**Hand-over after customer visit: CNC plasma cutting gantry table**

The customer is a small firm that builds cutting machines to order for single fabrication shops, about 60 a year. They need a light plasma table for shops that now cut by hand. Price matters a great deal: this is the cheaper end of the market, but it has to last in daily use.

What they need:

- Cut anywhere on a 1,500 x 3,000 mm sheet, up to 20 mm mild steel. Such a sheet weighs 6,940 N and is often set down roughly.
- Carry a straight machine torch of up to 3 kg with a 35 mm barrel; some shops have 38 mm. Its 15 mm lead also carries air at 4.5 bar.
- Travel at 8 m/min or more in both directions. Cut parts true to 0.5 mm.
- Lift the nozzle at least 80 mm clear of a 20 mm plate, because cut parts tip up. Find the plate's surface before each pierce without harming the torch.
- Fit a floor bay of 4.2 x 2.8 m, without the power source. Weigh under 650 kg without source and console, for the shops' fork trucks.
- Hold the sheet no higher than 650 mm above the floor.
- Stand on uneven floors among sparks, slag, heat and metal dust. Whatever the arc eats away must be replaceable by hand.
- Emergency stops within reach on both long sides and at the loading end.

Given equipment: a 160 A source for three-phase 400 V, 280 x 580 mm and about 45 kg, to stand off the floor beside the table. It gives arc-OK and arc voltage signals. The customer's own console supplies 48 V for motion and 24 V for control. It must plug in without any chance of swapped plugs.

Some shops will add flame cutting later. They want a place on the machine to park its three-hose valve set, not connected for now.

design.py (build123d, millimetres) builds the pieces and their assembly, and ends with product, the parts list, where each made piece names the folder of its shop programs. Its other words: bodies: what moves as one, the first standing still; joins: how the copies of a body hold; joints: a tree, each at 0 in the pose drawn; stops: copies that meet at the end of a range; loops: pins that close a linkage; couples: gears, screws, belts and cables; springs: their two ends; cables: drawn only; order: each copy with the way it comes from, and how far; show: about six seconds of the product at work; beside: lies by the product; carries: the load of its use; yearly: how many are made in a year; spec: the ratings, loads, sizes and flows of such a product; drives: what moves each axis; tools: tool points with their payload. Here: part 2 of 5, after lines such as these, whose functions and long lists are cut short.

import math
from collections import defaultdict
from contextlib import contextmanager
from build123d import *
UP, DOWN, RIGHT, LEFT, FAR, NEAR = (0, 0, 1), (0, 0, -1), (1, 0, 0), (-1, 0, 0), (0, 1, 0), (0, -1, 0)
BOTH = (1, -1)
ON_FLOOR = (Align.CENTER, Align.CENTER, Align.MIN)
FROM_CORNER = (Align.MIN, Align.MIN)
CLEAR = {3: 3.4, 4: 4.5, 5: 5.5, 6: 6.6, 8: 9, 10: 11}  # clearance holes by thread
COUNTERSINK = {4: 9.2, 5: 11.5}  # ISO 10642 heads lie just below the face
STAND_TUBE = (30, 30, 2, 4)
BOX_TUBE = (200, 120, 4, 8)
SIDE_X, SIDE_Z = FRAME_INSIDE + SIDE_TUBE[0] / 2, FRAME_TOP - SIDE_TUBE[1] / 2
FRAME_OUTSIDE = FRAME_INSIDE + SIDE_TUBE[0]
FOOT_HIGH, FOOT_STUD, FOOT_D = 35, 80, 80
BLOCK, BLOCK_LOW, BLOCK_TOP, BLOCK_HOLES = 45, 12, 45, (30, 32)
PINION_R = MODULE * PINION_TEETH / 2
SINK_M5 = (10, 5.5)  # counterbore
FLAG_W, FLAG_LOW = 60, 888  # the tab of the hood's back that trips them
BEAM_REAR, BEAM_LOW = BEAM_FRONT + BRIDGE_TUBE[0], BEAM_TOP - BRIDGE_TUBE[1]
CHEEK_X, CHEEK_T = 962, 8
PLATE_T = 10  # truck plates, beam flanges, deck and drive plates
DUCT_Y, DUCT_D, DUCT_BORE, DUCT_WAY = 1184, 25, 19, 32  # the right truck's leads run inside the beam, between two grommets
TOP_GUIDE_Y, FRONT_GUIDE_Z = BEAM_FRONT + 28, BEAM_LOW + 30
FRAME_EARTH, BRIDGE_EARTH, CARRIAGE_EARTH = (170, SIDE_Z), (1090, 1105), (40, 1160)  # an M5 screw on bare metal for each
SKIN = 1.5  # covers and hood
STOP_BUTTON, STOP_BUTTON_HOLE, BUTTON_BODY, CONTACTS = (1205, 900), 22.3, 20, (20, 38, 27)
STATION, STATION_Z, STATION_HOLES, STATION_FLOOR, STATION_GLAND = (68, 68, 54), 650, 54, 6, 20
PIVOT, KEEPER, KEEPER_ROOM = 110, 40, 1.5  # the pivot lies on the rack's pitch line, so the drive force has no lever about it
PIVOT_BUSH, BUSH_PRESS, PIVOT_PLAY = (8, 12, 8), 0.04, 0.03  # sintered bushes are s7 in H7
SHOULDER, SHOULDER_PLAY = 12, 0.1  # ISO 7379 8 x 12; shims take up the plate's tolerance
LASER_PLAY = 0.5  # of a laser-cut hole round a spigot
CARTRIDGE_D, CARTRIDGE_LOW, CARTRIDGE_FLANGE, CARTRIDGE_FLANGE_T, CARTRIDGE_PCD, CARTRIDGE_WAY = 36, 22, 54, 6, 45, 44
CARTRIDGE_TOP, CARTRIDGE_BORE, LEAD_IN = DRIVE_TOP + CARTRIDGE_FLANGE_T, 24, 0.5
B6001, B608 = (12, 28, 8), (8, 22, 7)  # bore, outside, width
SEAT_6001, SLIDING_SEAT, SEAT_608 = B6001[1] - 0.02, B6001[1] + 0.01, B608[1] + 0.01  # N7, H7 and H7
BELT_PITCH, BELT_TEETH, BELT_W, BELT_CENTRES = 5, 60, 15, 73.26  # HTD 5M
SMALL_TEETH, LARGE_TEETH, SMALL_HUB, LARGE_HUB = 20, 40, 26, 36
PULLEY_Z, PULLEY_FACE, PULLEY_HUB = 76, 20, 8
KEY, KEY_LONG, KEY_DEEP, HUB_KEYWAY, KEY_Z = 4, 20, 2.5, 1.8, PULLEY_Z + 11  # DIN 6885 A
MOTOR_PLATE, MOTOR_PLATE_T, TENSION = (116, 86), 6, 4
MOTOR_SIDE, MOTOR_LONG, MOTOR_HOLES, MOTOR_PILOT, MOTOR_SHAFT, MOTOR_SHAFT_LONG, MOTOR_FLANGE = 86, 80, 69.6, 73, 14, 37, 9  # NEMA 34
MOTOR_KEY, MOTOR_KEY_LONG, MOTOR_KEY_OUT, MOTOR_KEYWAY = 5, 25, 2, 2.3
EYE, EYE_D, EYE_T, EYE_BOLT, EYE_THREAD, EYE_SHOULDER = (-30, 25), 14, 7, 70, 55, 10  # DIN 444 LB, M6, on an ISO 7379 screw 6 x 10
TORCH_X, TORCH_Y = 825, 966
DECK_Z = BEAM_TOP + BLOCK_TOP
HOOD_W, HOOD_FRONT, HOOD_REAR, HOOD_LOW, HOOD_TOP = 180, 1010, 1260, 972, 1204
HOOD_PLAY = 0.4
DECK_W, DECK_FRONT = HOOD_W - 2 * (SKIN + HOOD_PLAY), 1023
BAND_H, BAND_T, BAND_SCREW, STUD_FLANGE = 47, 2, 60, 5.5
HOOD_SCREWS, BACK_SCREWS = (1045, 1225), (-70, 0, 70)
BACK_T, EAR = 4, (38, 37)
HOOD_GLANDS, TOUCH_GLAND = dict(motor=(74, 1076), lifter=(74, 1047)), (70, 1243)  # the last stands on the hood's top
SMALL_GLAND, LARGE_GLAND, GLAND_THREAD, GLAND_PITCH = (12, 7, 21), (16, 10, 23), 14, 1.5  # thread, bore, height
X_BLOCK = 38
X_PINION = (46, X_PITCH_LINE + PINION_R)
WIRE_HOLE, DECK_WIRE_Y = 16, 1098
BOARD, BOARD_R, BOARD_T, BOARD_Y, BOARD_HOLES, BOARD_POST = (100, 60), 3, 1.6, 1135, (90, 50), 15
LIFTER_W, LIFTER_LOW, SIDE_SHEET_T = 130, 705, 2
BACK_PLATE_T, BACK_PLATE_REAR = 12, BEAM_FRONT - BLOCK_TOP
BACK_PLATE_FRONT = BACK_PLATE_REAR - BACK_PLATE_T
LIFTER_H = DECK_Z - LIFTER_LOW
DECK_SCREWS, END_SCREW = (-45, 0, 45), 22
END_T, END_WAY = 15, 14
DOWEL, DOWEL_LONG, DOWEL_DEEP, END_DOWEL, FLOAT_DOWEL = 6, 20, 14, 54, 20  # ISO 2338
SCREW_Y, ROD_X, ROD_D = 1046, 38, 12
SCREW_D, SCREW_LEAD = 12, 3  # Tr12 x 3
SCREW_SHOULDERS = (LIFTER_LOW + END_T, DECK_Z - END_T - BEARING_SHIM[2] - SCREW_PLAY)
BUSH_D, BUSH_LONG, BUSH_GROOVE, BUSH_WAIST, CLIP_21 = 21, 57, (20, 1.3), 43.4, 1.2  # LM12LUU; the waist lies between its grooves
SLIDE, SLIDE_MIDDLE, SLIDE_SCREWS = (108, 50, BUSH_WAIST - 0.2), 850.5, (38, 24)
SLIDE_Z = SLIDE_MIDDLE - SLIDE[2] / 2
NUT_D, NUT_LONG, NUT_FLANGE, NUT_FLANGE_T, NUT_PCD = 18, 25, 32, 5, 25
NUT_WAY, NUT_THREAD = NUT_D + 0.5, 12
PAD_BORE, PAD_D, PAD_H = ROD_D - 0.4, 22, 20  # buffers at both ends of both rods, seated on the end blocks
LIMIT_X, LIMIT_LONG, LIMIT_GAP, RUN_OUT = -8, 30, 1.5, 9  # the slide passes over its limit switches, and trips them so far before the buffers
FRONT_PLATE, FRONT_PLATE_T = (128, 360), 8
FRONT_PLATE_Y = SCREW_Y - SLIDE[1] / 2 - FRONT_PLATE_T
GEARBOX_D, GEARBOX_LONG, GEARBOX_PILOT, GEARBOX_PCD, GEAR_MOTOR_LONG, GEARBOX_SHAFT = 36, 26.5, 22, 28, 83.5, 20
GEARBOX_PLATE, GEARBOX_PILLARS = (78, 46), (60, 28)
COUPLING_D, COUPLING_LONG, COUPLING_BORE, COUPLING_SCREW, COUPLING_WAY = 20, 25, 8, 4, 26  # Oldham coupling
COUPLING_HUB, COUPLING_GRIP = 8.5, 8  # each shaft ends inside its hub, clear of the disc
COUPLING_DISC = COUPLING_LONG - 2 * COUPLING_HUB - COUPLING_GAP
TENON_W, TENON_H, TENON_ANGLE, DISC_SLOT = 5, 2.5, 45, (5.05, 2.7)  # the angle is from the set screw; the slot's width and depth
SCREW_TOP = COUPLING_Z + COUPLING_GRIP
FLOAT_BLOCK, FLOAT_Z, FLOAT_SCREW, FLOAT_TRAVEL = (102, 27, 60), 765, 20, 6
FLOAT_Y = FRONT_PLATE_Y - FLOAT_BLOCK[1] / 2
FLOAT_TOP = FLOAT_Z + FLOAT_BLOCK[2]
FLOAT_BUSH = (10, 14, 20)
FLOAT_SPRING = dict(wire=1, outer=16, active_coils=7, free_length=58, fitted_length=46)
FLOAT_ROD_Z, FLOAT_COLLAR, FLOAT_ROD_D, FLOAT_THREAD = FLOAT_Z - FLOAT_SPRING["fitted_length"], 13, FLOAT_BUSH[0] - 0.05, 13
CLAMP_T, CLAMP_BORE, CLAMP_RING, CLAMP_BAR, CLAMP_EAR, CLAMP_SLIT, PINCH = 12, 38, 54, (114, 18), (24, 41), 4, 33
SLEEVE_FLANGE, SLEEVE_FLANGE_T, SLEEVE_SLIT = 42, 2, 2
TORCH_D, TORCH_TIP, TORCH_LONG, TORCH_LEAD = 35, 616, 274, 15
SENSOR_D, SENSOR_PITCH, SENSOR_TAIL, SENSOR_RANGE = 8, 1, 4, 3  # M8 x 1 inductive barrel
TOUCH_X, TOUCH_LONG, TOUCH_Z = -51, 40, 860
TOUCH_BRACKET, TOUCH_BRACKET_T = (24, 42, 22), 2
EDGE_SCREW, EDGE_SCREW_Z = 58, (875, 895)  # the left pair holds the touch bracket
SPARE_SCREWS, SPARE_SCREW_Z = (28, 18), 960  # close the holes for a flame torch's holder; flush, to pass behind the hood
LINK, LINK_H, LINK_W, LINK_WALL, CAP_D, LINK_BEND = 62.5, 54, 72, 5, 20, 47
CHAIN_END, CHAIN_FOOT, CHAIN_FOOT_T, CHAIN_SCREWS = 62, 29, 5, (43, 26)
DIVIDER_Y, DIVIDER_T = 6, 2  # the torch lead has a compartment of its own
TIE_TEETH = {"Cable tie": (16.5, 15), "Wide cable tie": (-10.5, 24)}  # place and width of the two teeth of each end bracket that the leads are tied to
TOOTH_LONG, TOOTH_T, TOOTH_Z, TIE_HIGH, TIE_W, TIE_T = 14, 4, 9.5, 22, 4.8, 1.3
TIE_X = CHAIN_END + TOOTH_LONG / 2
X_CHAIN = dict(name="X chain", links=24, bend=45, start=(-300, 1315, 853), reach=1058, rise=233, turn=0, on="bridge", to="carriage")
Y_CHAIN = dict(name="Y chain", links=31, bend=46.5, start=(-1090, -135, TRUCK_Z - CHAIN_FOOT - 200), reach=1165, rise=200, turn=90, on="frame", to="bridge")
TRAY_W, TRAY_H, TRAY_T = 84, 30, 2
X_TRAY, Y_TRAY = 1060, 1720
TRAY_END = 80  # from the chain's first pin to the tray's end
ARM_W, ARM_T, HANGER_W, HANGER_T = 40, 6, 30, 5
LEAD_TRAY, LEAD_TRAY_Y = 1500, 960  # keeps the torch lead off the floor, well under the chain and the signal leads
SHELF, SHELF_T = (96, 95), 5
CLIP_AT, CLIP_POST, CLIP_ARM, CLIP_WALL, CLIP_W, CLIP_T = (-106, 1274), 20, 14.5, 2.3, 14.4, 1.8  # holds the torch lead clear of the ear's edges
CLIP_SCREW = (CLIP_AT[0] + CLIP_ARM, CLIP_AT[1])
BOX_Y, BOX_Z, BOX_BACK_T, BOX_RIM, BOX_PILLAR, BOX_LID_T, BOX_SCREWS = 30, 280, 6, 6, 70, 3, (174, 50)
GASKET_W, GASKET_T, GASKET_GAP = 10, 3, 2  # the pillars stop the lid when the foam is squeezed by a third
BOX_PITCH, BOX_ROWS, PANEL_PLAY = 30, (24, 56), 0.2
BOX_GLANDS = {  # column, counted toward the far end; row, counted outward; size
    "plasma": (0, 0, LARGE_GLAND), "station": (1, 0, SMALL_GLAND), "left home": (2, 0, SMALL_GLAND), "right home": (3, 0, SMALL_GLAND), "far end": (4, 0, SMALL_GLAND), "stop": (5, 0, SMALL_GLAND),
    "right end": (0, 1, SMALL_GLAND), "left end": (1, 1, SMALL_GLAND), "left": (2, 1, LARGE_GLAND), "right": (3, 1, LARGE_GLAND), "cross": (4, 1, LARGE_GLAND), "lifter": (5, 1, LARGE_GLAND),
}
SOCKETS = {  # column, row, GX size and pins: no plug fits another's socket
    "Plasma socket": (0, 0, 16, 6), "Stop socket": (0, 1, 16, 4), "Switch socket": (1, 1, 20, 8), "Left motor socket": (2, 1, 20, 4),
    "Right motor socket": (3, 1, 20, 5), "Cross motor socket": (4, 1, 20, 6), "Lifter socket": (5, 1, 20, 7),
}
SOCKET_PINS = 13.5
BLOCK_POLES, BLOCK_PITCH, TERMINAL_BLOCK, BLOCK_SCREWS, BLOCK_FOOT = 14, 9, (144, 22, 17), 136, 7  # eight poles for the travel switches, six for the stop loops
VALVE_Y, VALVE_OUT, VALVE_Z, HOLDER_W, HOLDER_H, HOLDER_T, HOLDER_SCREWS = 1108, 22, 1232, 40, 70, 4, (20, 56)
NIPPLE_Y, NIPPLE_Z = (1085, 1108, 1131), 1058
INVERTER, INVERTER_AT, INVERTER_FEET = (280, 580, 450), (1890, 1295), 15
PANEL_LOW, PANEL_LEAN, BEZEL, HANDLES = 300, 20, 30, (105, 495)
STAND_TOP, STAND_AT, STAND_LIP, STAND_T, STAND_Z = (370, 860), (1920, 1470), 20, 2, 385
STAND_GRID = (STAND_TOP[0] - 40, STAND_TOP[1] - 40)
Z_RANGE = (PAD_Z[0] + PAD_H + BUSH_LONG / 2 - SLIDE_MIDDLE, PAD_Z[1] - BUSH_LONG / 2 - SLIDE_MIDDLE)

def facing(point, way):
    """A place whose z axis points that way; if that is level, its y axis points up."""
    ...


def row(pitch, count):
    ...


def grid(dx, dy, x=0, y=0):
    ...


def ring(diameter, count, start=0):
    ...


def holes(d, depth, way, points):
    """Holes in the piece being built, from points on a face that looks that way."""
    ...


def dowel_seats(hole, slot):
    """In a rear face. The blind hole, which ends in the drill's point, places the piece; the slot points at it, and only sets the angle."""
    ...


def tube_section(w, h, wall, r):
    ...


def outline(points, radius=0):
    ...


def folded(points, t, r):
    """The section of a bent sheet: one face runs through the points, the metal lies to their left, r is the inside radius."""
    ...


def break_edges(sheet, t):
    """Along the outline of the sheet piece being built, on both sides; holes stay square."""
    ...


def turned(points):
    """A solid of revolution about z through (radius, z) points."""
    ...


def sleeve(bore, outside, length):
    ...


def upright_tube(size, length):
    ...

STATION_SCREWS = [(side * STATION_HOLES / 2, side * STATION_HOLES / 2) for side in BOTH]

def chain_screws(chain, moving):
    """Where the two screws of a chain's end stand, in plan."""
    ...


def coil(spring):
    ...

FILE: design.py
def d_shaft(d, out, inside, flat, flat_long):
    """A motor's shaft, pointing down from z = 0, with its flat toward +x."""
    with BuildPart() as shaft:
        add(turned([(0, -out), (d / 2 - 0.4, -out), (d / 2, 0.4 - out), (d / 2, inside), (0, inside)]))
        with Locations((d / 2 - flat, 0, -out)):
            Box(d, d, flat_long, align=(Align.MIN, Align.CENTER, Align.MIN), mode=Mode.SUBTRACT)
    return shaft.part


def make_stepper_shaft():
    """With the key that it comes with, toward +x."""
    with BuildPart() as shaft:
        add(turned([*shank(MOTOR_SHAFT, MOTOR_SHAFT_LONG), (MOTOR_SHAFT / 2, 19.9), (0, 19.9)]))
        with Locations((MOTOR_SHAFT / 2 + MOTOR_KEY_OUT, 0, 1 - MOTOR_SHAFT_LONG)):
            Box(MOTOR_KEY, MOTOR_KEY, MOTOR_KEY_LONG, align=(Align.MAX, Align.CENTER, Align.MIN))
    return shaft.part


def pulley(teeth, bore, hub, key, keyway):
    """HTD 5M, hub below, so that the belt runs close to the motor; set screws toward +x and +y."""
    tip, high = teeth * BELT_PITCH / (2 * math.pi) - 0.57, PULLEY_HUB + PULLEY_FACE
    with BuildPart() as wheel:
        with BuildSketch(Plane.XY.offset(PULLEY_HUB)):
            Circle(tip)
            with PolarLocations(tip, teeth):
                SlotOverall(2 * 2.2, 3.6, mode=Mode.SUBTRACT)
        extrude(amount=PULLEY_FACE)
        with Locations((0, 0, PULLEY_HUB), (0, 0, high - 1.5)):
            Cylinder(tip + 2, 1.5, align=ON_FLOOR)
        Cylinder(hub / 2, PULLEY_HUB, align=ON_FLOOR)
        Hole(bore / 2)
        Box(bore / 2 + keyway, key, high, align=(Align.MIN, Align.CENTER, Align.MIN), mode=Mode.SUBTRACT)
        for way in (RIGHT, FAR):
            holes(4, hub / 2, way, [(way[0] * hub / 2, way[1] * hub / 2, PULLEY_HUB / 2)])
    return wheel.part


def make_small_pulley():
    return pulley(SMALL_TEETH, MOTOR_SHAFT, SMALL_HUB, MOTOR_KEY, MOTOR_KEYWAY)


def make_large_pulley():
    return pulley(LARGE_TEETH, B6001[0], LARGE_HUB, KEY, HUB_KEYWAY)


def make_belt():
    """Round the large pulley at the origin and the small one on +x."""
    large, small = (n * BELT_PITCH / (2 * math.pi) for n in (LARGE_TEETH, SMALL_TEETH))
    lean = math.asin((large - small) / BELT_CENTRES)
    wrap, run = large * (math.pi / 2 + lean), BELT_CENTRES * math.cos(lean)

    def point(s, out):
        """s along the pitch line from its far side on the large pulley, out from that line."""
        turn = math.pi - min(abs(s), wrap) / large - max(abs(s) - wrap - run, 0) / small
        along = min(max(abs(s) - wrap, 0) / run, 1)
        r = large + (small - large) * along + out
        return along * BELT_CENTRES + r * math.cos(turn), math.copysign(r, s) * math.sin(turn)

    tooth = [(-1.8, -0.57), (-1.4, -1.5), (-0.6, -2.5), (0.6, -2.5), (1.4, -1.5), (1.8, -0.57)]
    inside = [point(s + BELT_PITCH / 2 + u, out) for s in row(BELT_PITCH, BELT_TEETH) for u, out in tooth]
    back = [point(s, 1.17) for s in row(BELT_PITCH / 2, 2 * BELT_TEETH)]
    with BuildPart() as belt:
        extrude(Face(Wire.make_polygon(back), [Wire.make_polygon(inside)]), amount=BELT_W / 2, both=True)
    return belt.part


# ---------------------------------------------------------------- carriage; x from the torch, y as in the machine

TOP_BLOCK_SCREWS = [p for side in BOTH for p in grid(*BLOCK_HOLES, side * X_BLOCK, TOP_GUIDE_Y)]
FRONT_BLOCK_SCREWS = [p for side in BOTH for p in grid(*BLOCK_HOLES, side * X_BLOCK, FRONT_GUIDE_Z)]
END_Z = (LIFTER_LOW + END_T / 2, DECK_Z - END_T / 2)
END_DOWELS = [(side * END_DOWEL, z) for z in END_Z for side in BOTH]
LIMIT_Z = (SLIDE_Z + Z_RANGE[0] + RUN_OUT, SLIDE_Z + SLIDE[2] + Z_RANGE[1] - RUN_OUT)
LIMIT_FACE = SCREW_Y + SLIDE[1] / 2 + LIMIT_GAP
BACK_PLATE_Y = BACK_PLATE_REAR - BACK_PLATE_T / 2
SHEET_SCREWS = [(SCREW_Y, END_Z[0]), (SCREW_Y, END_Z[1]), (BACK_PLATE_Y, FRONT_GUIDE_Z)]


def make_deck():
    x, y = X_PINION
    with BuildPart() as deck:
        with BuildSketch():
            with Locations((0, HOOD_REAR)):
                RectangleRounded(DECK_W, HOOD_REAR - HOOD_FRONT - SKIN - HOOD_PLAY, 2, align=(Align.CENTER, Align.MAX))
            with Locations((0, DECK_FRONT)):  # the front plate passes here
                RectangleRounded(FRONT_PLATE[0] + 4, 30, 2, align=(Align.CENTER, Align.MAX), mode=Mode.SUBTRACT)
            for d, points in ((CARTRIDGE_WAY, [(x, y)]), (6, [(x - PIVOT, y - PINION_R), (x - KEEPER, y)]), (CLEAR[6], [(s, BACK_PLATE_Y) for s in DECK_SCREWS]),
                              (COUPLING_WAY, [(0, SCREW_Y)]), (5, grid(*GEARBOX_PILLARS, 0, SCREW_Y)), (3, grid(*BOARD_HOLES, 0, BOARD_Y)), (WIRE_HOLE, [(0, DECK_WIRE_Y)])):
                with Locations(*points):
                    Circle(d / 2, mode=Mode.SUBTRACT)
        extrude(amount=PLATE_T)
        with Locations(*[(*p, PLATE_T) for p in TOP_BLOCK_SCREWS]):  # the drive plate swings over these
            CounterSinkHole(CLEAR[5] / 2, COUNTERSINK[5] / 2, counter_sink_angle=90)
        for side in BOTH:
            holes(4, 12, (side, 0, 0), [(side * DECK_W / 2, s, PLATE_T / 2) for s in HOOD_SCREWS])
        holes(5, 16, FAR, [(s, HOOD_REAR, PLATE_T / 2) for s in BACK_SCREWS])
    return deck.part


def make_back_plate():
    """y is the height above the floor; the front face is on top."""
    t = BACK_PLATE_T
    with BuildPart() as plate:
        with Locations((0, LIFTER_LOW + LIFTER_H / 2)):
            Box(LIFTER_W, LIFTER_H, t, align=ON_FLOOR)
        with Locations(*[(x, z, t) for x, z in FRONT_BLOCK_SCREWS]):
            CounterBoreHole(CLEAR[5] / 2, SINK_M5[0] / 2, SINK_M5[1])
        holes(CLEAR[5], t, UP, [(side * END_SCREW, z, t) for side in BOTH for z in END_Z])
        holes(DOWEL, t, UP, [(x, z, t) for x, z in END_DOWELS])
        holes(SENSOR_D, t, UP, [(LIMIT_X, z, t) for z in LIMIT_Z])
        holes(6, 16, FAR, [(s, DECK_Z, t / 2) for s in DECK_SCREWS])
        for side in BOTH:
            holes(4, 11, (side, 0, 0), [(side * LIFTER_W / 2, FRONT_GUIDE_Z, t / 2)])
    return plate.part


def make_end_block():
    """Holds both rods, and a 608 bearing that slides in; the upper one is turned over. The screw stands at the origin."""
    front, rear = DECK_FRONT - SCREW_Y, BACK_PLATE_FRONT - SCREW_Y
    with BuildPart() as block:
        with Locations((0, (front + rear) / 2)):
            Box(LIFTER_W, rear - front, END_T, align=ON_FLOOR)
        with Locations((0, 0, END_T)):
            CounterBoreHole(END_WAY / 2, SEAT_608 / 2, B608[2])
        holes(ROD_D, END_T, UP, [(side * ROD_X, 0, END_T) for side in BOTH])
        holes(5, 18, FAR, [(side * END_SCREW, rear, END_T / 2) for side in BOTH])
        dowel_seats(*[(side * END_DOWEL, rear, END_T / 2) for side in BOTH])
        holes(5, -front, NEAR, [(side * ROD_X, front, END_T / 2) for side in BOTH])
        for side in BOTH:
            holes(4, 12, (side, 0, 0), [(side * LIFTER_W / 2, 0, END_T / 2)])
    return block.part


def make_slide():
    w, deep, high = SLIDE
    with BuildPart() as slide:
        Box(*SLIDE, align=ON_FLOOR)
        holes(BUSH_D, high, UP, [(side * ROD_X, 0, high) for side in BOTH])
        holes(NUT_WAY, high, UP, [(0, 0, high)])
        holes(4, NUT_THREAD, UP, [(x, y, high) for x, y in ring(NUT_PCD, 4, 45)])
        holes(6, 16, NEAR, [(x, -deep / 2, z) for x, z in grid(*SLIDE_SCREWS, 0, high / 2)])
    return slide.part


FRONT_PLATE_SCREWS = grid(*SLIDE_SCREWS, 0, SLIDE_MIDDLE)
FLOAT_SCREWS = [(side * FLOAT_SCREW, FLOAT_Z + FLOAT_BLOCK[2] / 2) for side in BOTH]
FLOAT_DOWELS = [(0, FLOAT_Z + FLOAT_BLOCK[2] / 2 + side * FLOAT_DOWEL) for side in BOTH]


def make_front_plate():
    """Moves with the slide and closes the lifter's front; y is the height above the floor."""
    with BuildPart() as plate:
        with BuildSketch():
            with Locations((0, LIFTER_LOW + FRONT_PLATE[1] / 2)):
                RectangleRounded(*FRONT_PLATE, 3)
            for d, points in ((CLEAR[6], FRONT_PLATE_SCREWS), (5, FLOAT_SCREWS), (DOWEL, FLOAT_DOWELS), (4, [(side * EDGE_SCREW, z) for side in BOTH for z in EDGE_SCREW_Z])):
                with Locations(*points):
                    Circle(d / 2, mode=Mode.SUBTRACT)
        extrude(amount=FRONT_PLATE_T)
        break_edges(plate, FRONT_PLATE_T)
        with Locations(*[(*p, FRONT_PLATE_T) for p in grid(*SPARE_SCREWS, 0, SPARE_SCREW_Z)]):
            CounterSinkHole(4 / 2, COUNTERSINK[4] / 2, counter_sink_angle=90)
    return plate.part


def make_side_sheet():
    with BuildPart() as sheet:
        with BuildSketch():
            with Locations((FRONT_PLATE_Y, LIFTER_LOW)):
                RectangleRounded(BACK_PLATE_REAR - FRONT_PLATE_Y, LIFTER_H - 1, 2, align=FROM_CORNER)
            with Locations(*SHEET_SCREWS):
                Circle(CLEAR[4] / 2, mode=Mode.SUBTRACT)
        extrude(amount=SIDE_SHEET_T)
    return sheet.part


def make_gearbox_plate():
    with BuildPart() as plate:
        with BuildSketch():
            RectangleRounded(*GEARBOX_PLATE, 6)
            for d, points in ((GEARBOX_PILOT + LASER_PLAY, [(0, 0)]), (CLEAR[3], ring(GEARBOX_PCD, 4, 45)), (CLEAR[5], grid(*GEARBOX_PILLARS))):
                with Locations(*points):
                    Circle(d / 2, mode=Mode.SUBTRACT)
        extrude(amount=MOTOR_PLATE_T)
    return plate.part


def make_gear_motor():
    r, can = GEARBOX_D / 2, GEARBOX_D / 2 - 0.3
    with BuildPart() as motor:
        add(turned([(4.05, -2.5), (GEARBOX_PILOT / 2, -2.5), (GEARBOX_PILOT / 2, 0), (r, 0), (r, GEARBOX_LONG), (can, GEARBOX_LONG), (can, GEAR_MOTOR_LONG - 1), (can - 1, GEAR_MOTOR_LONG),
                    (6, GEAR_MOTOR_LONG), (6, GEAR_MOTOR_LONG + 2), (0, GEAR_MOTOR_LONG + 2), (0, 7.1), (4.05, 7.1)]))
        holes(3, 7, DOWN, [(x, y, 0) for x, y in ring(GEARBOX_PCD, 4, 45)])
        with Locations(*[(side * 12, 0, GEAR_MOTOR_LONG) for side in BOTH]):
            Box(0.5, 3.2, 6, align=ON_FLOOR)
    return motor.part


def make_gear_motor_shaft():
    return d_shaft(8, GEARBOX_SHAFT, 7, 1, 15)


def make_coupling_hub():
    """Its outer face is z = 0; the motor's is turned over, so that the two tenons cross."""
    with BuildPart() as hub:
        Cylinder(COUPLING_D / 2, COUPLING_HUB, align=ON_FLOOR)
        with BuildSketch(Plane.XY.offset(COUPLING_HUB)):
            Circle(COUPLING_D / 2)
            Rectangle(2 * COUPLING_D, TENON_W, rotation=TENON_ANGLE, mode=Mode.INTERSECT)
        extrude(amount=TENON_H)
        Hole(COUPLING_BORE / 2)
        chamfer(hub.faces().sort_by(Axis.Z)[0].inner_wires()[0].edges(), LEAD_IN)
        holes(4, COUPLING_D / 2, RIGHT, [(COUPLING_D / 2, 0, COUPLING_SCREW)])
    return hub.part


def make_coupling_disc():
    """Lies on the lower hub, and slides along both tenons."""
    wide, deep = DISC_SLOT
    with BuildPart() as disc:
        Cylinder(COUPLING_D / 2, COUPLING_DISC, align=ON_FLOOR)
        with Locations(Rot(0, 0, TENON_ANGLE), Pos(0, 0, COUPLING_DISC - deep) * Rot(0, 0, -TENON_ANGLE)):
            Box(2 * COUPLING_D, wide, deep, align=ON_FLOOR, mode=Mode.SUBTRACT)
    return disc.part


def make_lead_screw():
    """z is the height above the floor; the bearing seats are k5."""
    (low, high), r, journal = SCREW_SHOULDERS, SCREW_D / 2, B608[0] / 2
    seat, wide = (B608[0] + 0.005) / 2, B608[2]
    with BuildPart() as screw:
        add(turned([(0, low - wide), (seat - 0.4, low - wide), (seat, low - wide + 0.4), (seat, low), (r, low), (r, high), (seat, high), (seat, high + wide), (journal, high + wide + 1),
                    (journal, SCREW_TOP - 0.4), (journal - 0.4, SCREW_TOP), (0, SCREW_TOP)]))
        with Locations((journal - 1, 0, SCREW_TOP)):
            Box(8, 8, 12, align=(Align.MIN, Align.CENTER, Align.MAX), mode=Mode.SUBTRACT)
    return screw.part


def make_lead_nut():
    bore = SCREW_D / 2 + 0.05
    with BuildPart() as nut:
        add(turned([(bore, NUT_FLANGE_T - NUT_LONG), (NUT_D / 2, NUT_FLANGE_T - NUT_LONG), (NUT_D / 2, 0), (NUT_FLANGE / 2, 0), (NUT_FLANGE / 2, NUT_FLANGE_T), (bore, NUT_FLANGE_T)]))
        holes(CLEAR[4], NUT_FLANGE_T, UP, [(x, y, NUT_FLANGE_T) for x, y in ring(NUT_PCD, 4, 45)])
    return nut.part


def make_guide_rod():
    r = ROD_D / 2
    return turned([(0, 0), (r - 0.5, 0), (r, 0.5), (r, LIFTER_H - 1), (r - 0.5, LIFTER_H - 0.5), (0, LIFTER_H - 0.5)])


def make_ball_bush():
    r, root, inner = BUSH_D / 2, BUSH_GROOVE[0] / 2, BUSH_WAIST / 2
    half = [(r, inner), (root, inner), (root, inner + BUSH_GROOVE[1]), (r, inner + BUSH_GROOVE[1]), (r, BUSH_LONG / 2 - 0.4), (r - 0.4, BUSH_LONG / 2), (ROD_D / 2 + 0.02, BUSH_LONG / 2)]
    return turned(half + [(x, -z) for x, z in half[::-1]])


def make_lifter_buffer():
    return sleeve(PAD_BORE, PAD_D, PAD_H)


def sensor(long):
    """Its face is z = 0; the lead leaves at the other end."""
    return turned([(0, 0), (SENSOR_D / 2, 0), (SENSOR_D / 2, long - SENSOR_TAIL), (3, long - SENSOR_TAIL), (3, long), (0, long)])


def make_limit_switch():
    return sensor(LIMIT_LONG)


def make_lifter_board():
    with BuildPart() as board:
        with BuildSketch():
            RectangleRounded(*BOARD, BOARD_R)
            with Locations(*grid(*BOARD_HOLES)):
                Circle(3.2 / 2, mode=Mode.SUBTRACT)
        extrude(amount=BOARD_T)
    return board.part


# ---------------------------------------------------------------- floating torch holder

def make_float_block():
    w, deep, high = FLOAT_BLOCK
    with BuildPart() as block:
        with BuildSketch() as plan:
            Rectangle(w, deep)
            fillet(plan.vertices().group_by(Axis.Y)[0], 13)
        extrude(amount=high)
        holes(FLOAT_BUSH[1], high, UP, [(side * ROD_X, 0, high) for side in BOTH])
        holes(CLEAR[5], deep, NEAR, [(side * FLOAT_SCREW, -deep / 2, high / 2) for side in BOTH])
        dowel_seats(*[(x, deep / 2, z - FLOAT_Z) for x, z in FLOAT_DOWELS])
    return block.part


def make_float_bush():
    return sleeve(FLOAT_BUSH[0], FLOAT_BUSH[1] + BUSH_PRESS, FLOAT_BUSH[2])


def make_float_rod():
    """Its shoulder ends the float's travel."""
    r, collar, shoulder, top = FLOAT_ROD_D / 2, FLOAT_COLLAR / 2, FLOAT_Z - FLOAT_TRAVEL - FLOAT_ROD_Z, FLOAT_TOP - FLOAT_ROD_Z
    with BuildPart() as rod:
        add(turned([(0, 0), (collar - LEAD_IN, 0), (collar, LEAD_IN), (collar, shoulder), (r, shoulder), (r, top - LEAD_IN), (r - LEAD_IN, top), (0, top)]))
        holes(5, FLOAT_THREAD, UP, [(0, 0, top)])
        holes(5, FLOAT_THREAD, DOWN, [(0, 0, 0)])
    return rod.part


def make_float_spring():
    return coil(FLOAT_SPRING)


def clamp_outline():
    """The torch stands at the origin."""
    with BuildSketch() as plan:
        Circle(CLAMP_RING / 2)
        with Locations((0, FLOAT_Y - TORCH_Y)):
            RectangleRounded(*CLAMP_BAR, 6)
        RectangleRounded(*CLAMP_EAR, 2, align=(Align.CENTER, Align.MAX))
        fillet([v for v in plan.vertices() if abs(math.hypot(v.X, v.Y) - CLAMP_RING / 2) < 0.01 and abs(v.Y) > 1], 4.5)
    return plan.sketch


def make_torch_clamp():
    bar = FLOAT_Y - TORCH_Y
    with BuildPart() as clamp:
        with BuildSketch():
            add(clamp_outline())
            Circle(CLAMP_BORE / 2, mode=Mode.SUBTRACT)
            Rectangle(CLAMP_SLIT, CLAMP_RING, align=(Align.CENTER, Align.MAX), mode=Mode.SUBTRACT)
        extrude(amount=CLAMP_T)
        holes(CLEAR[5], CLAMP_T, UP, [(side * ROD_X, bar, CLAMP_T) for side in BOTH])
        for d, side in ((CLEAR[5], 1), (5, -1)):
            holes(d, CLAMP_EAR[0] / 2, (side, 0, 0), [(side * CLAMP_EAR[0] / 2, -PINCH, CLAMP_T / 2)])
    return clamp.part


def make_clamp_sleeve():
    """Takes a 35 mm machine torch; a 38 mm barrel goes in without it."""
    bore, seat, top = TORCH_D / 2, CLAMP_BORE / 2, CLAMP_T + SLEEVE_FLANGE_T
    with BuildPart() as part:
        add(turned([(bore, 0), (seat - LEAD_IN, 0), (seat, LEAD_IN), (seat, CLAMP_T), (SLEEVE_FLANGE / 2, CLAMP_T), (SLEEVE_FLANGE / 2, top), (bore, top)]))
        Box(SLEEVE_SLIT, SLEEVE_FLANGE, top, align=(Align.CENTER, Align.MAX, Align.MIN), mode=Mode.SUBTRACT)
    return part.part


def make_torch():
    """The nozzle's tip is z = 0; air comes down the middle."""
    r = TORCH_D / 2
    return turned([(3, 34), (r - 1, 34), (r, 35), (r, TORCH_LONG - 24), (11, TORCH_LONG - 6), (11, TORCH_LONG), (3, TORCH_LONG)])


def make_torch_cap():
    return turned([(9, 15), (13, 15), (16, 19), (16, 34), (11, 34), (11, 18), (9, 18)])


def make_torch_nozzle():
    return turned([(0.9, 0), (3, 0), (9, 10), (9, 18), (11, 18), (11, 22), (6.5, 22), (6.5, 11), (0.9, 3)])


def make_swirl_ring():
    return turned([(5, 22), (11, 22), (11, 34), (5, 34)])


def make_electrode():
    with BuildPart() as electrode:
        add(turned([(0, 7), (2, 7), (5, 12), (5, 34), (3, 34), (3, 14), (0, 14)]))
        holes(3, 10, RIGHT, [(5, 0, 18)])  # the air leaves its bore for the nozzle
    return electrode.part


def make_touch_bracket():
    """Its back lies on y = 0, its underside on z = 0."""
    w, high, out = TOUCH_BRACKET
    with BuildPart() as bracket:
        extrude(Plane.YZ * folded([(-out, 0), (0, 0), (0, high)], TOUCH_BRACKET_T, TOUCH_BRACKET_T), amount=w / 2, both=True)
        holes(SENSOR_D + LASER_PLAY, TOUCH_BRACKET_T, DOWN, [(0, FLOAT_Y - FRONT_PLATE_Y, 0)])
        holes(CLEAR[4], TOUCH_BRACKET_T, FAR, [(-EDGE_SCREW - TOUCH_X, 0, z - TOUCH_Z) for z in EDGE_SCREW_Z])
    return bracket.part


def make_touch_sensor():
    return sensor(TOUCH_LONG)


# ---------------------------------------------------------------- hood

HOOD_SCREW_Z = DECK_Z + PLATE_T / 2
HOOD_END = HOOD_REAR - HOOD_PLAY
BAND_Z = HOOD_TOP - BAND_H / 2
SHELF_Z = X_CHAIN["start"][2] + X_CHAIN["rise"] + CHAIN_FOOT
CLIP_Z = SHELF_Z + SHELF_T + CLIP_POST


def make_hood_top():
    """Top and left side."""
    left = -HOOD_W / 2
    with BuildPart() as hood:
        extrude(Plane.XZ.offset(-HOOD_END) * folded([(-left, HOOD_TOP), (left, HOOD_TOP), (left, HOOD_LOW)], SKIN, 2), amount=HOOD_END - HOOD_FRONT - SKIN, dir=NEAR)
        break_edges(hood, SKIN)
        holes(CLEAR[4], SKIN, LEFT, [(left, s, HOOD_SCREW_Z) for s in HOOD_SCREWS])
        holes(SMALL_GLAND[0] + LASER_PLAY, SKIN, UP, [(*TOUCH_GLAND, HOOD_TOP)])
    return hood.part

def make_hood_front():
    """Front and right side."""
    right = HOOD_W / 2
    with BuildPart() as hood:
        extrude(Plane.XY.offset(HOOD_LOW) * folded([(-right, HOOD_FRONT), (right, HOOD_FRONT), (right, HOOD_END)], SKIN, 2), amount=HOOD_TOP - SKIN - HOOD_LOW, dir=UP)
        break_edges(hood, SKIN)
        holes(CLEAR[4], SKIN, RIGHT, [(right, s, HOOD_SCREW_Z) for s in HOOD_SCREWS])
        holes(CLEAR[4], SKIN, RIGHT, [(right, VALVE_Y + side * HOLDER_SCREWS[0] / 2, VALVE_Z - HOLDER_SCREWS[1]) for side in BOTH])
        holes(CLEAR[8], SKIN, RIGHT, [(right, s, NIPPLE_Z) for s in NIPPLE_Y])
        holes(STUD_FLANGE + LASER_PLAY, SKIN, NEAR, [(side * BAND_SCREW, HOOD_FRONT, BAND_Z) for side in BOTH])
    return hood.part


def make_hood_band():
    with BuildPart() as band:
        with BuildSketch():
            RectangleRounded(HOOD_W + 4, BAND_H, 2)
        extrude(amount=BAND_T)
    return band.part


def make_weld_stud():
    return turned([(0, 0), (STUD_FLANGE / 2, 0), (STUD_FLANGE / 2, 1), (2, 1), (2, 8), (0, 8)])


def make_hood_back():
    """Carries the chain's end; the torch lead passes under its ear, and its tab trips the X switches. y is the height above the floor."""
    r, ear, tab = HOOD_W / 2, -HOOD_W / 2 - EAR[0], FLAG_W / 2
    with BuildPart() as back:
        with BuildSketch():
            add(outline([(-r, HOOD_LOW), (-tab, HOOD_LOW), (-tab, FLAG_LOW), (tab, FLAG_LOW), (tab, HOOD_LOW), (r, HOOD_LOW), (r, HOOD_TOP), (ear, HOOD_TOP),
                         (ear, HOOD_TOP - 2 * EAR[1]), (ear + 6, HOOD_TOP - 2 * EAR[1]), (ear + 6, HOOD_TOP - EAR[1]), (-r, HOOD_TOP - EAR[1])], 2))
            with Locations(CARRIAGE_EARTH, *[(s, HOOD_SCREW_Z) for s in BACK_SCREWS]):
                Circle(CLEAR[5] / 2, mode=Mode.SUBTRACT)
            with Locations(*HOOD_GLANDS.values()):
                Circle((LARGE_GLAND[0] + LASER_PLAY) / 2, mode=Mode.SUBTRACT)
        extrude(amount=BACK_T)
        break_edges(back, BACK_T)
    return back.part


def make_chain_shelf():
    screws = [(x - TORCH_X, y) for x, y in chain_screws(X_CHAIN, True)]
    with BuildPart() as shelf:
        with BuildSketch() as plan:
            with Locations((screws[0][0] - SHELF[0] / 2 + 20, HOOD_REAR + BACK_T)):
                Rectangle(*SHELF, align=(Align.CENTER, Align.MIN))
            fillet(plan.vertices().group_by(Axis.Y)[-1], 6)
            with Locations(*screws, CLIP_SCREW):
                Circle(5 / 2, mode=Mode.SUBTRACT)
        extrude(amount=SHELF_T)
    return shelf.part


def make_lead_clip():
    """Band and rubber in one; the lead runs along y, over the origin."""
    r = TORCH_LEAD / 2 + CLIP_WALL
    with BuildPart() as clip:
        with BuildSketch():
            with Locations((-3, 0)):
                RectangleRounded(CLIP_ARM + 9, 12, 3, align=(Align.MIN, Align.CENTER))
        extrude(amount=CLIP_T)
        with Locations((0, 0, r + 0.1)):
            Cylinder(r, CLIP_W, rotation=(90, 0, 0))
        holes(TORCH_LEAD, CLIP_W, FAR, [(0, CLIP_W / 2, r + 0.1)])
        holes(5.3, CLIP_T, UP, [(CLIP_ARM, 0, CLIP_T)])
    return clip.part


def make_valve_holder():
    with BuildPart() as holder:
        extrude(Plane.XZ * folded([(VALVE_OUT + 16, 0), (0, 0), (0, -HOLDER_H)], HOLDER_T, HOLDER_T), amount=HOLDER_W / 2, both=True)
        holes(CLEAR[10], HOLDER_T, UP, [(VALVE_OUT, 0, 0)])
        holes(4, HOLDER_T, LEFT, [(0, side * HOLDER_SCREWS[0] / 2, -HOLDER_SCREWS[1]) for side in BOTH])
    return holder.part


VALVE_PIPES, VALVE_HIGH = [(-9, -5), (9, -5), (0, 10)], 140


def make_valve_set():
    """Parked, with its hoses on blind nipples: no gas passes through it."""
    with BuildPart() as valves:
        add(turned([(0, -16), (5, -16), (5, 0), (14, 0), (14, 8), (11, 12), (11, 28), (16, 30), (16, 50), (0, 50)]))
        with Locations(*[(x, y, 50) for x, y in VALVE_PIPES]):
            Cylinder(4.5, VALVE_HIGH - 50, align=ON_FLOOR)
            with Locations((0, 0, 25), (0, 0, 60)):
                Cylinder(6.5, 16)
        for way in (LEFT, RIGHT, NEAR):  # hand wheels
            with Locations(facing((0, 0, 40), way)):
                Cylinder(4, 26, align=ON_FLOOR)
                with Locations((0, 0, 26)):
                    Cylinder(11, 12, align=ON_FLOOR)
    return valves.part


def make_hose_nipple():
    with BuildPart() as nipple:
        add(turned([(0, -9), (4, -9), (4, 5), (3.5, 5), (3.5, 22), (0, 22)]))
        with BuildSketch():
            RegularPolygon(7, 6, major_radius=False)
        extrude(amount=5)
    return nipple.part


# ---------------------------------------------------------------- cable chains; a link runs along x, and bends toward -z

def link_side(pin, socket, end, outer):
    """One layer of both side plates: it ends round at pin and hollow at socket, or square at end."""
    r, depth = LINK_H / 2, LINK_W / 2 - LINK_WALL - (0 if outer else LINK_WALL + 0.3)
    a, b = (pin, socket) if end is None else (pin, end) if socket is None else (end, socket)
    way = math.copysign(1, b - a)
    with BuildPart() as side:
        with BuildSketch(Plane.XZ.offset(depth), Plane.XZ.offset(-depth - LINK_WALL)):
            add(outline([(a, r), (a, -r), (b, -r), (b, r)] if socket is None else [(a, r), (a, -r), (b - 34 * way, -r), (b, 0), (b - 12 * way, r)]))
            if pin is not None:
                with Locations((pin, 0)):
                    Circle(r)
                    Circle(CAP_D / 2 + (0 if outer else 0.1), mode=Mode.SUBTRACT)
            if socket is not None:
                with Locations((socket, 0)):
                    Circle(r + 0.3, mode=Mode.SUBTRACT)
        extrude(amount=LINK_WALL)
    return side.part


def make_chain_link():
    bar, inside = LINK_H / 2 - 3, LINK_W - 4 * LINK_WALL - 1.2
    with BuildPart() as link:
        add(link_side(0, LINK, None, True))
        add(link_side(LINK, 0, None, False))
        for z, wide in ((bar, 40), (-bar, 28)):
            with Locations((LINK / 2, 0, z)):
                Box(18, LINK_W, 6)
                Box(wide, inside, 6)
        with Locations((LINK / 2, DIVIDER_Y, 0)):
            Box(18, DIVIDER_T, 2 * bar)
    return link.part


def chain_end(way):
    """way 1: the moving end, behind the last pin; -1: the fixed end, before the first."""
    with BuildPart() as end:
        add(link_side(0, None, way * CHAIN_END, way > 0))
        add(link_side(None, 0, way * CHAIN_END, way < 0))
        with Locations((way * CHAIN_SCREWS[0], 0, CHAIN_FOOT - CHAIN_FOOT_T)):
            Box(2 * (CHAIN_END - CHAIN_SCREWS[0]), LINK_W, CHAIN_FOOT_T, align=ON_FLOOR)
        with Locations((way * (CHAIN_END - LINK_WALL / 2), 0, TOOTH_Z)):
            Box(LINK_WALL, LINK_W, CHAIN_FOOT - TOOTH_Z, align=ON_FLOOR)
        for y, wide in TIE_TEETH.values():
            with Locations((way * TIE_X, y, TOOTH_Z)):
                Box(TOOTH_LONG, wide, TOOTH_T, align=ON_FLOOR)
        holes(CLEAR[5], CHAIN_FOOT_T, UP, [(way * CHAIN_SCREWS[0], side * CHAIN_SCREWS[1] / 2, CHAIN_FOOT) for side in BOTH])
    return end.part


def make_chain_fixed_end():
    return chain_end(-1)


def make_chain_moving_end():
    return chain_end(1)


def cable_tie(name):
    """Drawn tight round a tooth and its leads, which run along x; the tooth's back is z = 0."""
    wide, high = TIE_TEETH[name][1] + 3, TIE_HIGH
    with BuildPart() as tie:
        with Locations((0, 0, TIE_T)):
            Box(7.9, 8, 5.6, align=ON_FLOOR)
        extrude(Plane.YZ * Pos(0, -high / 2) * tube_section(wide + 2 * TIE_T, high + 2 * TIE_T, TIE_T, 1.5 + TIE_T), amount=TIE_W / 2, both=True)
    return tie.part


def make_cable_tie():
    return cable_tie("Cable tie")


def make_wide_cable_tie():
    return cable_tie("Wide cable tie")


def make_pivot_caps():
    with BuildPart() as caps:
        for side in BOTH:
            with Locations(facing((0, side * (LINK_W / 2 + 0.5), 0), (0, -side, 0))):
                Cylinder(CAP_D / 2, 2 * LINK_WALL + 0.8, align=ON_FLOOR)
    return caps.part


def tray_section():
    """Its floor's top is z = 0."""
    w = TRAY_W / 2
    return folded([(w, TRAY_H), (w, 0), (-w, 0), (-w, TRAY_H)], TRAY_T, TRAY_T)


def tray(length):
    """The chain's first pin stands over the origin."""
    with BuildPart() as part:
        extrude(Plane.YZ.offset(TRAY_END) * tray_section(), amount=length, dir=LEFT)
        break_edges(part, TRAY_T)
        holes(CLEAR[5], TRAY_T, UP, [(CHAIN_SCREWS[0], side * CHAIN_SCREWS[1] / 2, 0) for side in BOTH])
    return part.part


def make_lead_tray():
    with BuildPart() as part:
        extrude(Plane.YZ * tray_section(), amount=LEAD_TRAY / 2, both=True)
        break_edges(part, TRAY_T)
    return part.part


def make_cross_tray():
    return tray(X_TRAY)


def make_long_tray():
    return tray(Y_TRAY)


def tray_underside(chain):
    return chain["start"][2] - CHAIN_FOOT - TRAY_T


def make_tray_arm():
    with BuildPart() as arm:
        Box(ARM_W, X_CHAIN["start"][1] + TRAY_W / 2 - BEAM_REAR, ARM_T, align=(Align.CENTER, Align.MIN, Align.MAX))
    return arm.part


def make_tray_hanger():
    """x from the beam's outer face, z from the tray's underside."""
    out, high = Y_CHAIN["start"][0] - TRAY_W / 2 + FRAME_OUTSIDE, SIDE_Z + 20 - tray_underside(Y_CHAIN)
    with BuildPart() as hanger:
        extrude(Plane.XZ * folded([(out, -HANGER_T), (0, -HANGER_T), (0, high)], HANGER_T, HANGER_T), amount=HANGER_W / 2, both=True)
    return hanger.part


def chain_headings(chain, travel=0):
    """The heading of each link, in degrees from the way of travel, when the moving end has gone so far: the lower run lies flat, the upper one droops."""
    n, bend = chain["links"], chain["bend"]
    flat, droop = 2 - travel / (2 * LINK), 5
    for _ in range(200):
        top = flat + 180 / bend
        heads = [min(180, max(180 - (k - flat) * bend, droop * (1 - 0.75 * (k - top) / (n - top)))) for k in range(n)]
        flat += 0.7 * (LINK * sum(math.cos(math.radians(h)) for h in heads) - chain["reach"] - travel) / (2 * LINK)
        droop += 0.7 * math.degrees((chain["rise"] - LINK * sum(math.sin(math.radians(h)) for h in heads)) / (LINK * (n - top + 2)))
    return heads


def chain_base(chain):
    return Pos(chain["start"]) * Rot(0, 0, chain["turn"])


def chain_places(chain):
    """The places of the fixed end, of each link, and of the moving end."""
    base, pin, places = chain_base(chain), Vector(), []
    for heading, length in ((180, 0), *((h, LINK) for h in chain_headings(chain)), (0, 0)):
        places.append(base * Pos(pin) * Rot(0, -heading, 0))
        pin += Vector(length, 0, 0).rotate(Axis.Y, -heading)
    return places


# ---------------------------------------------------------------- connector box and stop buttons; z points out from the leg, x toward the near end

BOX_TOP, BOX_LID_Z = BOX_TUBE[1] / 2, BOX_BACK_T + BOX_PILLAR
BLOCK_FIXINGS = [(side * BLOCK_SCREWS / 2, 0) for side in BOTH]


def box_port(column, rank, y):
    return (row(-BOX_PITCH, 6)[column], y, BOX_ROWS[rank])


def box_plate(t, rim, drilled):
    with BuildPart() as plate:
        with BuildSketch():
            RectangleRounded(BOX_TUBE[0] + 2 * rim, BOX_TUBE[1] + 2 * rim, BOX_TUBE[3] + rim)
            for d, points in drilled:
                with Locations(*points):
                    Circle(d / 2, mode=Mode.SUBTRACT)
        extrude(amount=t)
    return plate.part


def make_box_back():
    return box_plate(BOX_BACK_T, BOX_RIM, ((5, grid(*BOX_SCREWS)), (4, BLOCK_FIXINGS)))


def make_box_body():
    """Welded all round to its back. The machine's leads come in from above, the console's plugs from below."""
    with BuildPart() as box:
        extrude(Plane.XY.offset(BOX_BACK_T) * tube_section(*BOX_TUBE), amount=BOX_PILLAR - GASKET_GAP, dir=UP)
        for column, rank, size in BOX_GLANDS.values():
            holes(size[0] + PANEL_PLAY, BOX_TUBE[2], FAR, [box_port(column, rank, BOX_TOP)])
        for column, rank, size, _ in SOCKETS.values():
            holes(size + PANEL_PLAY, BOX_TUBE[2], NEAR, [box_port(column, rank, -BOX_TOP)])
    return box.part


GASKET_RIM = (GASKET_W - BOX_TUBE[2]) / 2


def make_box_lid():
    return box_plate(BOX_LID_T, GASKET_RIM, ((CLEAR[5], grid(*BOX_SCREWS)),))


def make_box_gasket():
    return upright_tube((BOX_TUBE[0] + 2 * GASKET_RIM, BOX_TUBE[1] + 2 * GASKET_RIM, GASKET_W, BOX_TUBE[3] + GASKET_RIM), GASKET_T)


def make_terminal_block():
    long, wide, high = TERMINAL_BLOCK
    with BuildPart() as block:
        Box(long, wide, BLOCK_FOOT, align=ON_FLOOR)
        with Locations(*[(x, 0) for x in row(BLOCK_PITCH, BLOCK_POLES + 1)]):  # barriers
            Box(1.4, wide, high, align=ON_FLOOR)
        with Locations(*[(x, side * wide / 4, BLOCK_FOOT) for x in row(BLOCK_PITCH, BLOCK_POLES) for side in BOTH]):  # screws
            Cylinder(3, 5, align=ON_FLOOR)
        holes(CLEAR[4], BLOCK_FOOT, UP, [(x, y, BLOCK_FOOT) for x, y in BLOCK_FIXINGS])
    return block.part


def socket(name):
    """GX16 or GX20; from five pins, one stands in the middle."""
    size, pins = SOCKETS[name][2:]
    r, pcd = size / 2, size - 9
    with BuildPart() as shell:
        add(turned([(0, -8.5), (r, -8.5), (r, -2.5), (r + 2, -2.5), (r + 2, 0), (r, 0), (r, 13), (r - 1.5, 13), (r - 1.5, 2), (0, 2)]))
        with Locations(*[(x, y, -SOCKET_PINS) for x, y in (ring(pcd, pins, 45) if pins < 5 else ring(pcd, pins - 1, -90) + [(0, 0)])]):
            Cylinder(size / 20, 24, align=ON_FLOOR)
        with Locations((0, r - 1.5, 7.5)):  # key
            Box(2, 2, 11)
    return shell.part


def make_socket_nut():
    return nut(20, 23, 2)


def make_small_socket_nut():
    return nut(16, 19, 2)


def mushroom(behind):
    """Collar and head of a stop button, with so much of its body behind the panel."""
    body = [(0, -behind), (11, -behind), (11, 0)] if behind else [(0, 0)]
    return turned([*body, (14.75, 0), (14.75, 11), (8, 11), (8, 20), (20, 20), (20, 33), (14, 38), (0, 39)])


def make_stop_button():
    return mushroom(BUTTON_BODY)


def make_stop_button_nut():
    return sleeve(22, 29, 6)


def make_stop_contacts():
    """Two blocks, side by side."""
    with BuildPart() as contacts:
        Box(*CONTACTS, align=ON_FLOOR)
    return contacts.part


def make_stop_station():
    wide, high, deep = STATION
    with BuildPart() as station:
        with BuildSketch():
            RectangleRounded(wide, high, 5)
        extrude(amount=deep)
        with Locations(facing((0, -high / 2, deep / 2), NEAR)):  # gland
            Cylinder(9, STATION_GLAND, align=ON_FLOOR)
        with Locations(*[(x, y, deep) for x, y in STATION_SCREWS]):
            CounterBoreHole(CLEAR[4] / 2, 9 / 2, deep - STATION_FLOOR)
    return station.part


def make_station_button():
    return mushroom(0)


def grommet(hole, bore, panel):
    r, lip = hole / 2, 2
    return turned([(bore / 2, lip), (r + 3, lip), (r + 3, 0), (r, 0), (r, -panel), (r + 1.2, -panel), (r, -panel - lip), (bore / 2, -panel - lip)])


def make_duct_grommet():
    return grommet(DUCT_D, DUCT_BORE, CHEEK_T)


def make_deck_grommet():
    return grommet(WIRE_HOLE, 10, PLATE_T)


def gland(d, bore, high):
    """Body, seal and dome nut in one; it bears on z = 0."""
    r, dome = bore / 2, d / 2 + 1.2
    with BuildPart() as part:
        add(turned([(r, -GLAND_THREAD), (d / 2, -GLAND_THREAD), (d / 2, 0), (dome, 0), (dome, high - 6), (dome - 0.9, high - 2.5), (r + 1.2, high), (r, high)]))
        with Locations((0, 0, 1), (0, 0, 6), (0, 0, 9.5)):
            add(nut(d, d + 3, 4))
    return part.part


def make_cable_gland():
    return gland(*SMALL_GLAND)


def make_large_gland():
    return gland(*LARGE_GLAND)


def make_gland_nut():
    return nut(SMALL_GLAND[0], 18, 5)


def make_large_gland_nut():
    return nut(LARGE_GLAND[0], 22, 5)


TERMINAL_T, TERMINAL_END = 1, (21.8, 0, 3.35)


def make_ring_terminal():
    with BuildPart() as terminal:
        with BuildSketch():
            Circle(9.5 / 2)
            Rectangle(12, 4.8, align=(Align.MIN, Align.CENTER))
            Circle(5.3 / 2, mode=Mode.SUBTRACT)
        extrude(amount=TERMINAL_T)
        with Locations(facing(TERMINAL_END, LEFT)):
            Cylinder(3.3, 13.5, align=ON_FLOOR)
    return terminal.part


def make_return_lug():
    with BuildPart() as lug:
        with BuildSketch():
            SlotCenterPoint((10, 0), (0, 0), 20)
            Circle(10.5 / 2, mode=Mode.SUBTRACT)
        extrude(amount=3)
        with Locations(facing((20, 0, 7), RIGHT)):
            Cylinder(6.5, 20, align=ON_FLOOR)
    return lug.part


# ---------------------------------------------------------------- inverter; its front is y = 0, its underside z = 0

PANEL = Plane(origin=(0, 0, PANEL_LOW), x_dir=RIGHT, z_dir=(0, PANEL_LOW - INVERTER[2], PANEL_LEAN))
PLUGS, PLUG_Z, PLUG_LONG = (-105, 85), 50, 75
CNC_PLUG, CNC_PLUG_LONG = (-110, INVERTER[1], 160), 40  # at the back


def make_inverter():
    w, long, high = INVERTER
    with BuildPart() as case:
        extrude(Plane.YZ * outline([(0, 0), (long, 0), (long, high), (PANEL_LEAN, high), (0, PANEL_LOW)]), amount=w / 2, both=True)
        fillet(case.edges().filter_by(Axis.Y).group_by(Axis.Z)[-1], 20)
        with Locations(*[(side * w / 2, y, z + 168) for side in BOTH for y in (112, 224) for z in row(11, 20)]):  # louvres
            Box(6, 84, 5, mode=Mode.SUBTRACT)
        for side in BOTH:  # the front frame's seam, and the case screws
            with Locations((side * w / 2, BEZEL, high / 2)):
                Box(3, 2, high, mode=Mode.SUBTRACT)
            holes(9, 2, (side, 0, 0), [(side * w / 2, y, z) for y in (BEZEL + 14, long - 20) for z in (30, PANEL_LOW - 10)])
        with Locations(*[(x, y, -INVERTER_FEET) for x, y in grid(w - 60, long - 100, 0, long / 2)]):
            Cylinder(18, INVERTER_FEET, align=ON_FLOOR)
        with Locations(facing(CNC_PLUG, FAR)):
            Cone(11, 7, CNC_PLUG_LONG, align=ON_FLOOR)
    return case.part


def make_inverter_grille():
    with BuildPart() as grille:
        with Locations((0, 0, PANEL_LOW / 2)):
            Box(INVERTER[0] - 16, 12, PANEL_LOW, align=(Align.CENTER, Align.MAX, Align.CENTER))
        with Locations(*[(x, -12, z + 190) for x in row(84, 3) for z in row(13, 15)]):
            Box(72, 12, 6, mode=Mode.SUBTRACT)
        with Locations((0, -12, 0)):
            Box(INVERTER[0], 16, 2 * 85, mode=Mode.SUBTRACT)
        for x, d in zip(PLUGS, (32, 42)):  # return and torch plugs
            with Locations(facing((x, -4, PLUG_Z), NEAR)):
                Cone(d / 2, d / 3, PLUG_LONG, align=ON_FLOOR)
    return grille.part


def make_inverter_panel():
    with BuildPart() as panel:
        with BuildSketch(PANEL):
            with Locations((0, 70)):
                RectangleRounded(INVERTER[0] - 24, 134, 8)
        extrude(amount=4)
        with Locations(PANEL.offset(4)):
            with Locations((-80, 108)):  # display
                Box(56, 34, 3, mode=Mode.SUBTRACT)
            with Locations((25, 72), (78, 46)):  # knobs
                Cone(15, 12, 20, align=ON_FLOOR)
            with Locations(*[(x - 75, 40) for x in row(28, 3)]):
                Cylinder(6, 3, align=ON_FLOOR)
    return panel.part


def make_inverter_handle():
    with BuildPart() as handle:
        with BuildSketch(Plane.XZ):
            with BuildLine():
                ThreePointArc((-100, 18), (0, 66), (100, 18))
                Polyline((100, 18), (100, 0), (68, 0), (68, 18))
                ThreePointArc((68, 18), (0, 46), (-68, 18))
                Polyline((-68, 18), (-68, 0), (-100, 0), (-100, 18))
            make_face()
        extrude(amount=18, both=True)
    return handle.part


def make_stand_top():
    w = STAND_TOP[1] / 2
    with BuildPart() as top:
        extrude(Plane.YZ * folded([(w, -STAND_LIP), (w, 0), (-w, 0), (-w, -STAND_LIP)], STAND_T, STAND_T), amount=STAND_TOP[0] / 2, both=True)
        break_edges(top, STAND_T)
    return top.part


def make_stand_rail():
    return upright_tube(STAND_TUBE, STAND_GRID[1] - STAND_TUBE[1])


def make_stand_tie():
    return upright_tube(STAND_TUBE, STAND_GRID[0] - STAND_TUBE[0])


def make_stand_leg():
    return upright_tube(STAND_TUBE, STAND_Z - STAND_T)


# ---------------------------------------------------------------- standard parts

def nut(d, flats, high):
    with BuildPart() as part:
        with BuildSketch():
            RegularPolygon(flats / 2, 6, major_radius=False)
            Circle(d / 2, mode=Mode.SUBTRACT)
        extrude(amount=high)
    return part.part


def keyed(profile, key, top, deep):
    """A turned screw with a hexagon socket."""
    with BuildPart() as screw:
        add(turned(profile))
        with BuildSketch(Plane.XY.offset(top)):
            RegularPolygon(key / 2, 6, major_radius=False)
        extrude(amount=-deep, mode=Mode.SUBTRACT)
    return screw.part


def shank(d, length):
    c = min(0.6, 0.12 * d)
    return [(0, -length), (d / 2 - c, -length), (d / 2, c - length), (d / 2, 0)]


def cap_screw(d, length):
    head, key = {3: (5.5, 2.5), 4: (7, 3), 5: (8.5, 4), 6: (10, 5), 8: (13, 6)}[d]
    return keyed([*shank(d, length), (head / 2, 0), (head / 2, 0.9 * d), (head / 2 - 0.1 * d, d), (0, d)], key, d, 0.55 * d)


def button_screw(d, length):
    r, high, key = {4: (3.8, 2.2, 2.5), 5: (4.75, 2.75, 3), 6: (5.25, 3.3, 4), 8: (7, 4.4, 5)}[d]
    return keyed([*shank(d, length), (r, 0), (r, 0.15 * high), (0.9 * r, 0.4 * high), (0.7 * r, 0.75 * high), (0.47 * r, high), (0, high)], key, high, 0.6 * high)


def countersunk_screw(d, length):
    """The top of its head is z = 0."""
    head, key = 2.24 * d, {4: 2.5, 5: 3}[d]
    return keyed([*shank(d, length)[:-1], (d / 2, (d - head) / 2), (head / 2, 0), (0, 0)], key, 0, 0.45 * d)


def make_dowel_pin():
    r, c = DOWEL / 2, 0.6
    return turned([(0, 0), (r - c, 0), (r, c), (r, DOWEL_LONG - c), (r - c, DOWEL_LONG), (0, DOWEL_LONG)])


def set_screw(d, length):
    return keyed([*shank(d, length), (0, 0)], d / 2, 0, d / 2)


def hexagon_bolt(length):
    with BuildPart() as bolt:
        add(turned([*shank(10, length), (0, 0)]))
        with BuildSketch():
            RegularPolygon(16 / 2, 6, major_radius=False)
        extrude(amount=6.4)
    return bolt.part


SHOULDER_SCREWS = {8: (6, 11, 2.6, 13, 5.5), 6: (5, 9.5, 2.4, 10, 4.5)}  # by shoulder: thread, its length and neck, head and its height


def shoulder_screw(d, length):
    """The shoulder seats on z = 0."""
    m, long, neck, head, high = SHOULDER_SCREWS[d]
    r, root, top = d / 2 - 0.01, 0.385 * m, length + high
    return keyed([*shank(m, long)[:-1], (m / 2, -neck), (root, -neck), (root, 0), (r, 0), (r, length), (head / 2, length), (head / 2, top - 0.5), (head / 2 - 0.5, top), (0, top)], d / 2, top, 0.4 * d)


def make_shoulder_screw():
    return shoulder_screw(8, SHOULDER)


def make_eye_screw():
    return shoulder_screw(6, EYE_SHOULDER)


def make_shim_pack():
    return sleeve(8.05, 14, SHOULDER - PLATE_T - SHOULDER_PLAY)


def self_locking_nut(d):
    flats, body, high = {5: (8, 4.7, 6.2), 6: (10, 5.2, 7)}[d]
    with BuildPart() as part:
        add(nut(d, flats, body))
        add(turned([(d / 2, body), (flats / 2 - 0.25, body), (flats / 2 - 0.8, high), (d / 2, high)]))
    return part.part


def make_flange_nut():
    """DIN 6923 M4."""
    with BuildPart() as part:
        add(nut(4, 7, 4.7))
        add(turned([(2, 0), (5, 0), (5, 0.8), (3.4, 1.5), (2, 1.5)]))
    return part.part


def pillar(d, flats, length):
    """Male-female hexagon spacer, standing on z = 0."""
    with BuildPart() as part:
        with BuildSketch():
            RegularPolygon(flats / 2, 6, major_radius=False)
        extrude(amount=length)
        add(turned([*shank(d, d + 3), (0, 0)]))
        holes(d, 2 * d + 2, UP, [(0, 0, length)])
    return part.part


def make_levelling_foot():
    with BuildPart() as foot:
        add(turned([(0, 0), (FOOT_D / 2, 0), (FOOT_D / 2, 5), (18, 14), (15, 19), (8, 19), (8, FOOT_HIGH + FOOT_STUD - 1.2), (6.8, FOOT_HIGH + FOOT_STUD), (0, FOOT_HIGH + FOOT_STUD)]))
        with BuildSketch(Plane.XY.offset(FOOT_HIGH)):
            RegularPolygon(24 / 2, 6, major_radius=False)
        extrude(amount=-9)
    return foot.part


def inner_ring(size):
    bore, outside, wide = size
    return sleeve(bore, round(bore + 0.32 * (outside - bore), 1), wide)


def outer_ring(size):
    """With the balls and seals."""
    bore, outside, wide = size
    seal, rim, r = round(bore + 0.32 * (outside - bore), 1) / 2 + 0.05, outside / 2 - 0.16 * (outside - bore), outside / 2
    return turned([(seal, 0.3), (rim, 0.3), (rim, 0), (r, 0), (r, wide), (rim, wide), (rim, wide - 0.3), (seal, wide - 0.3)])
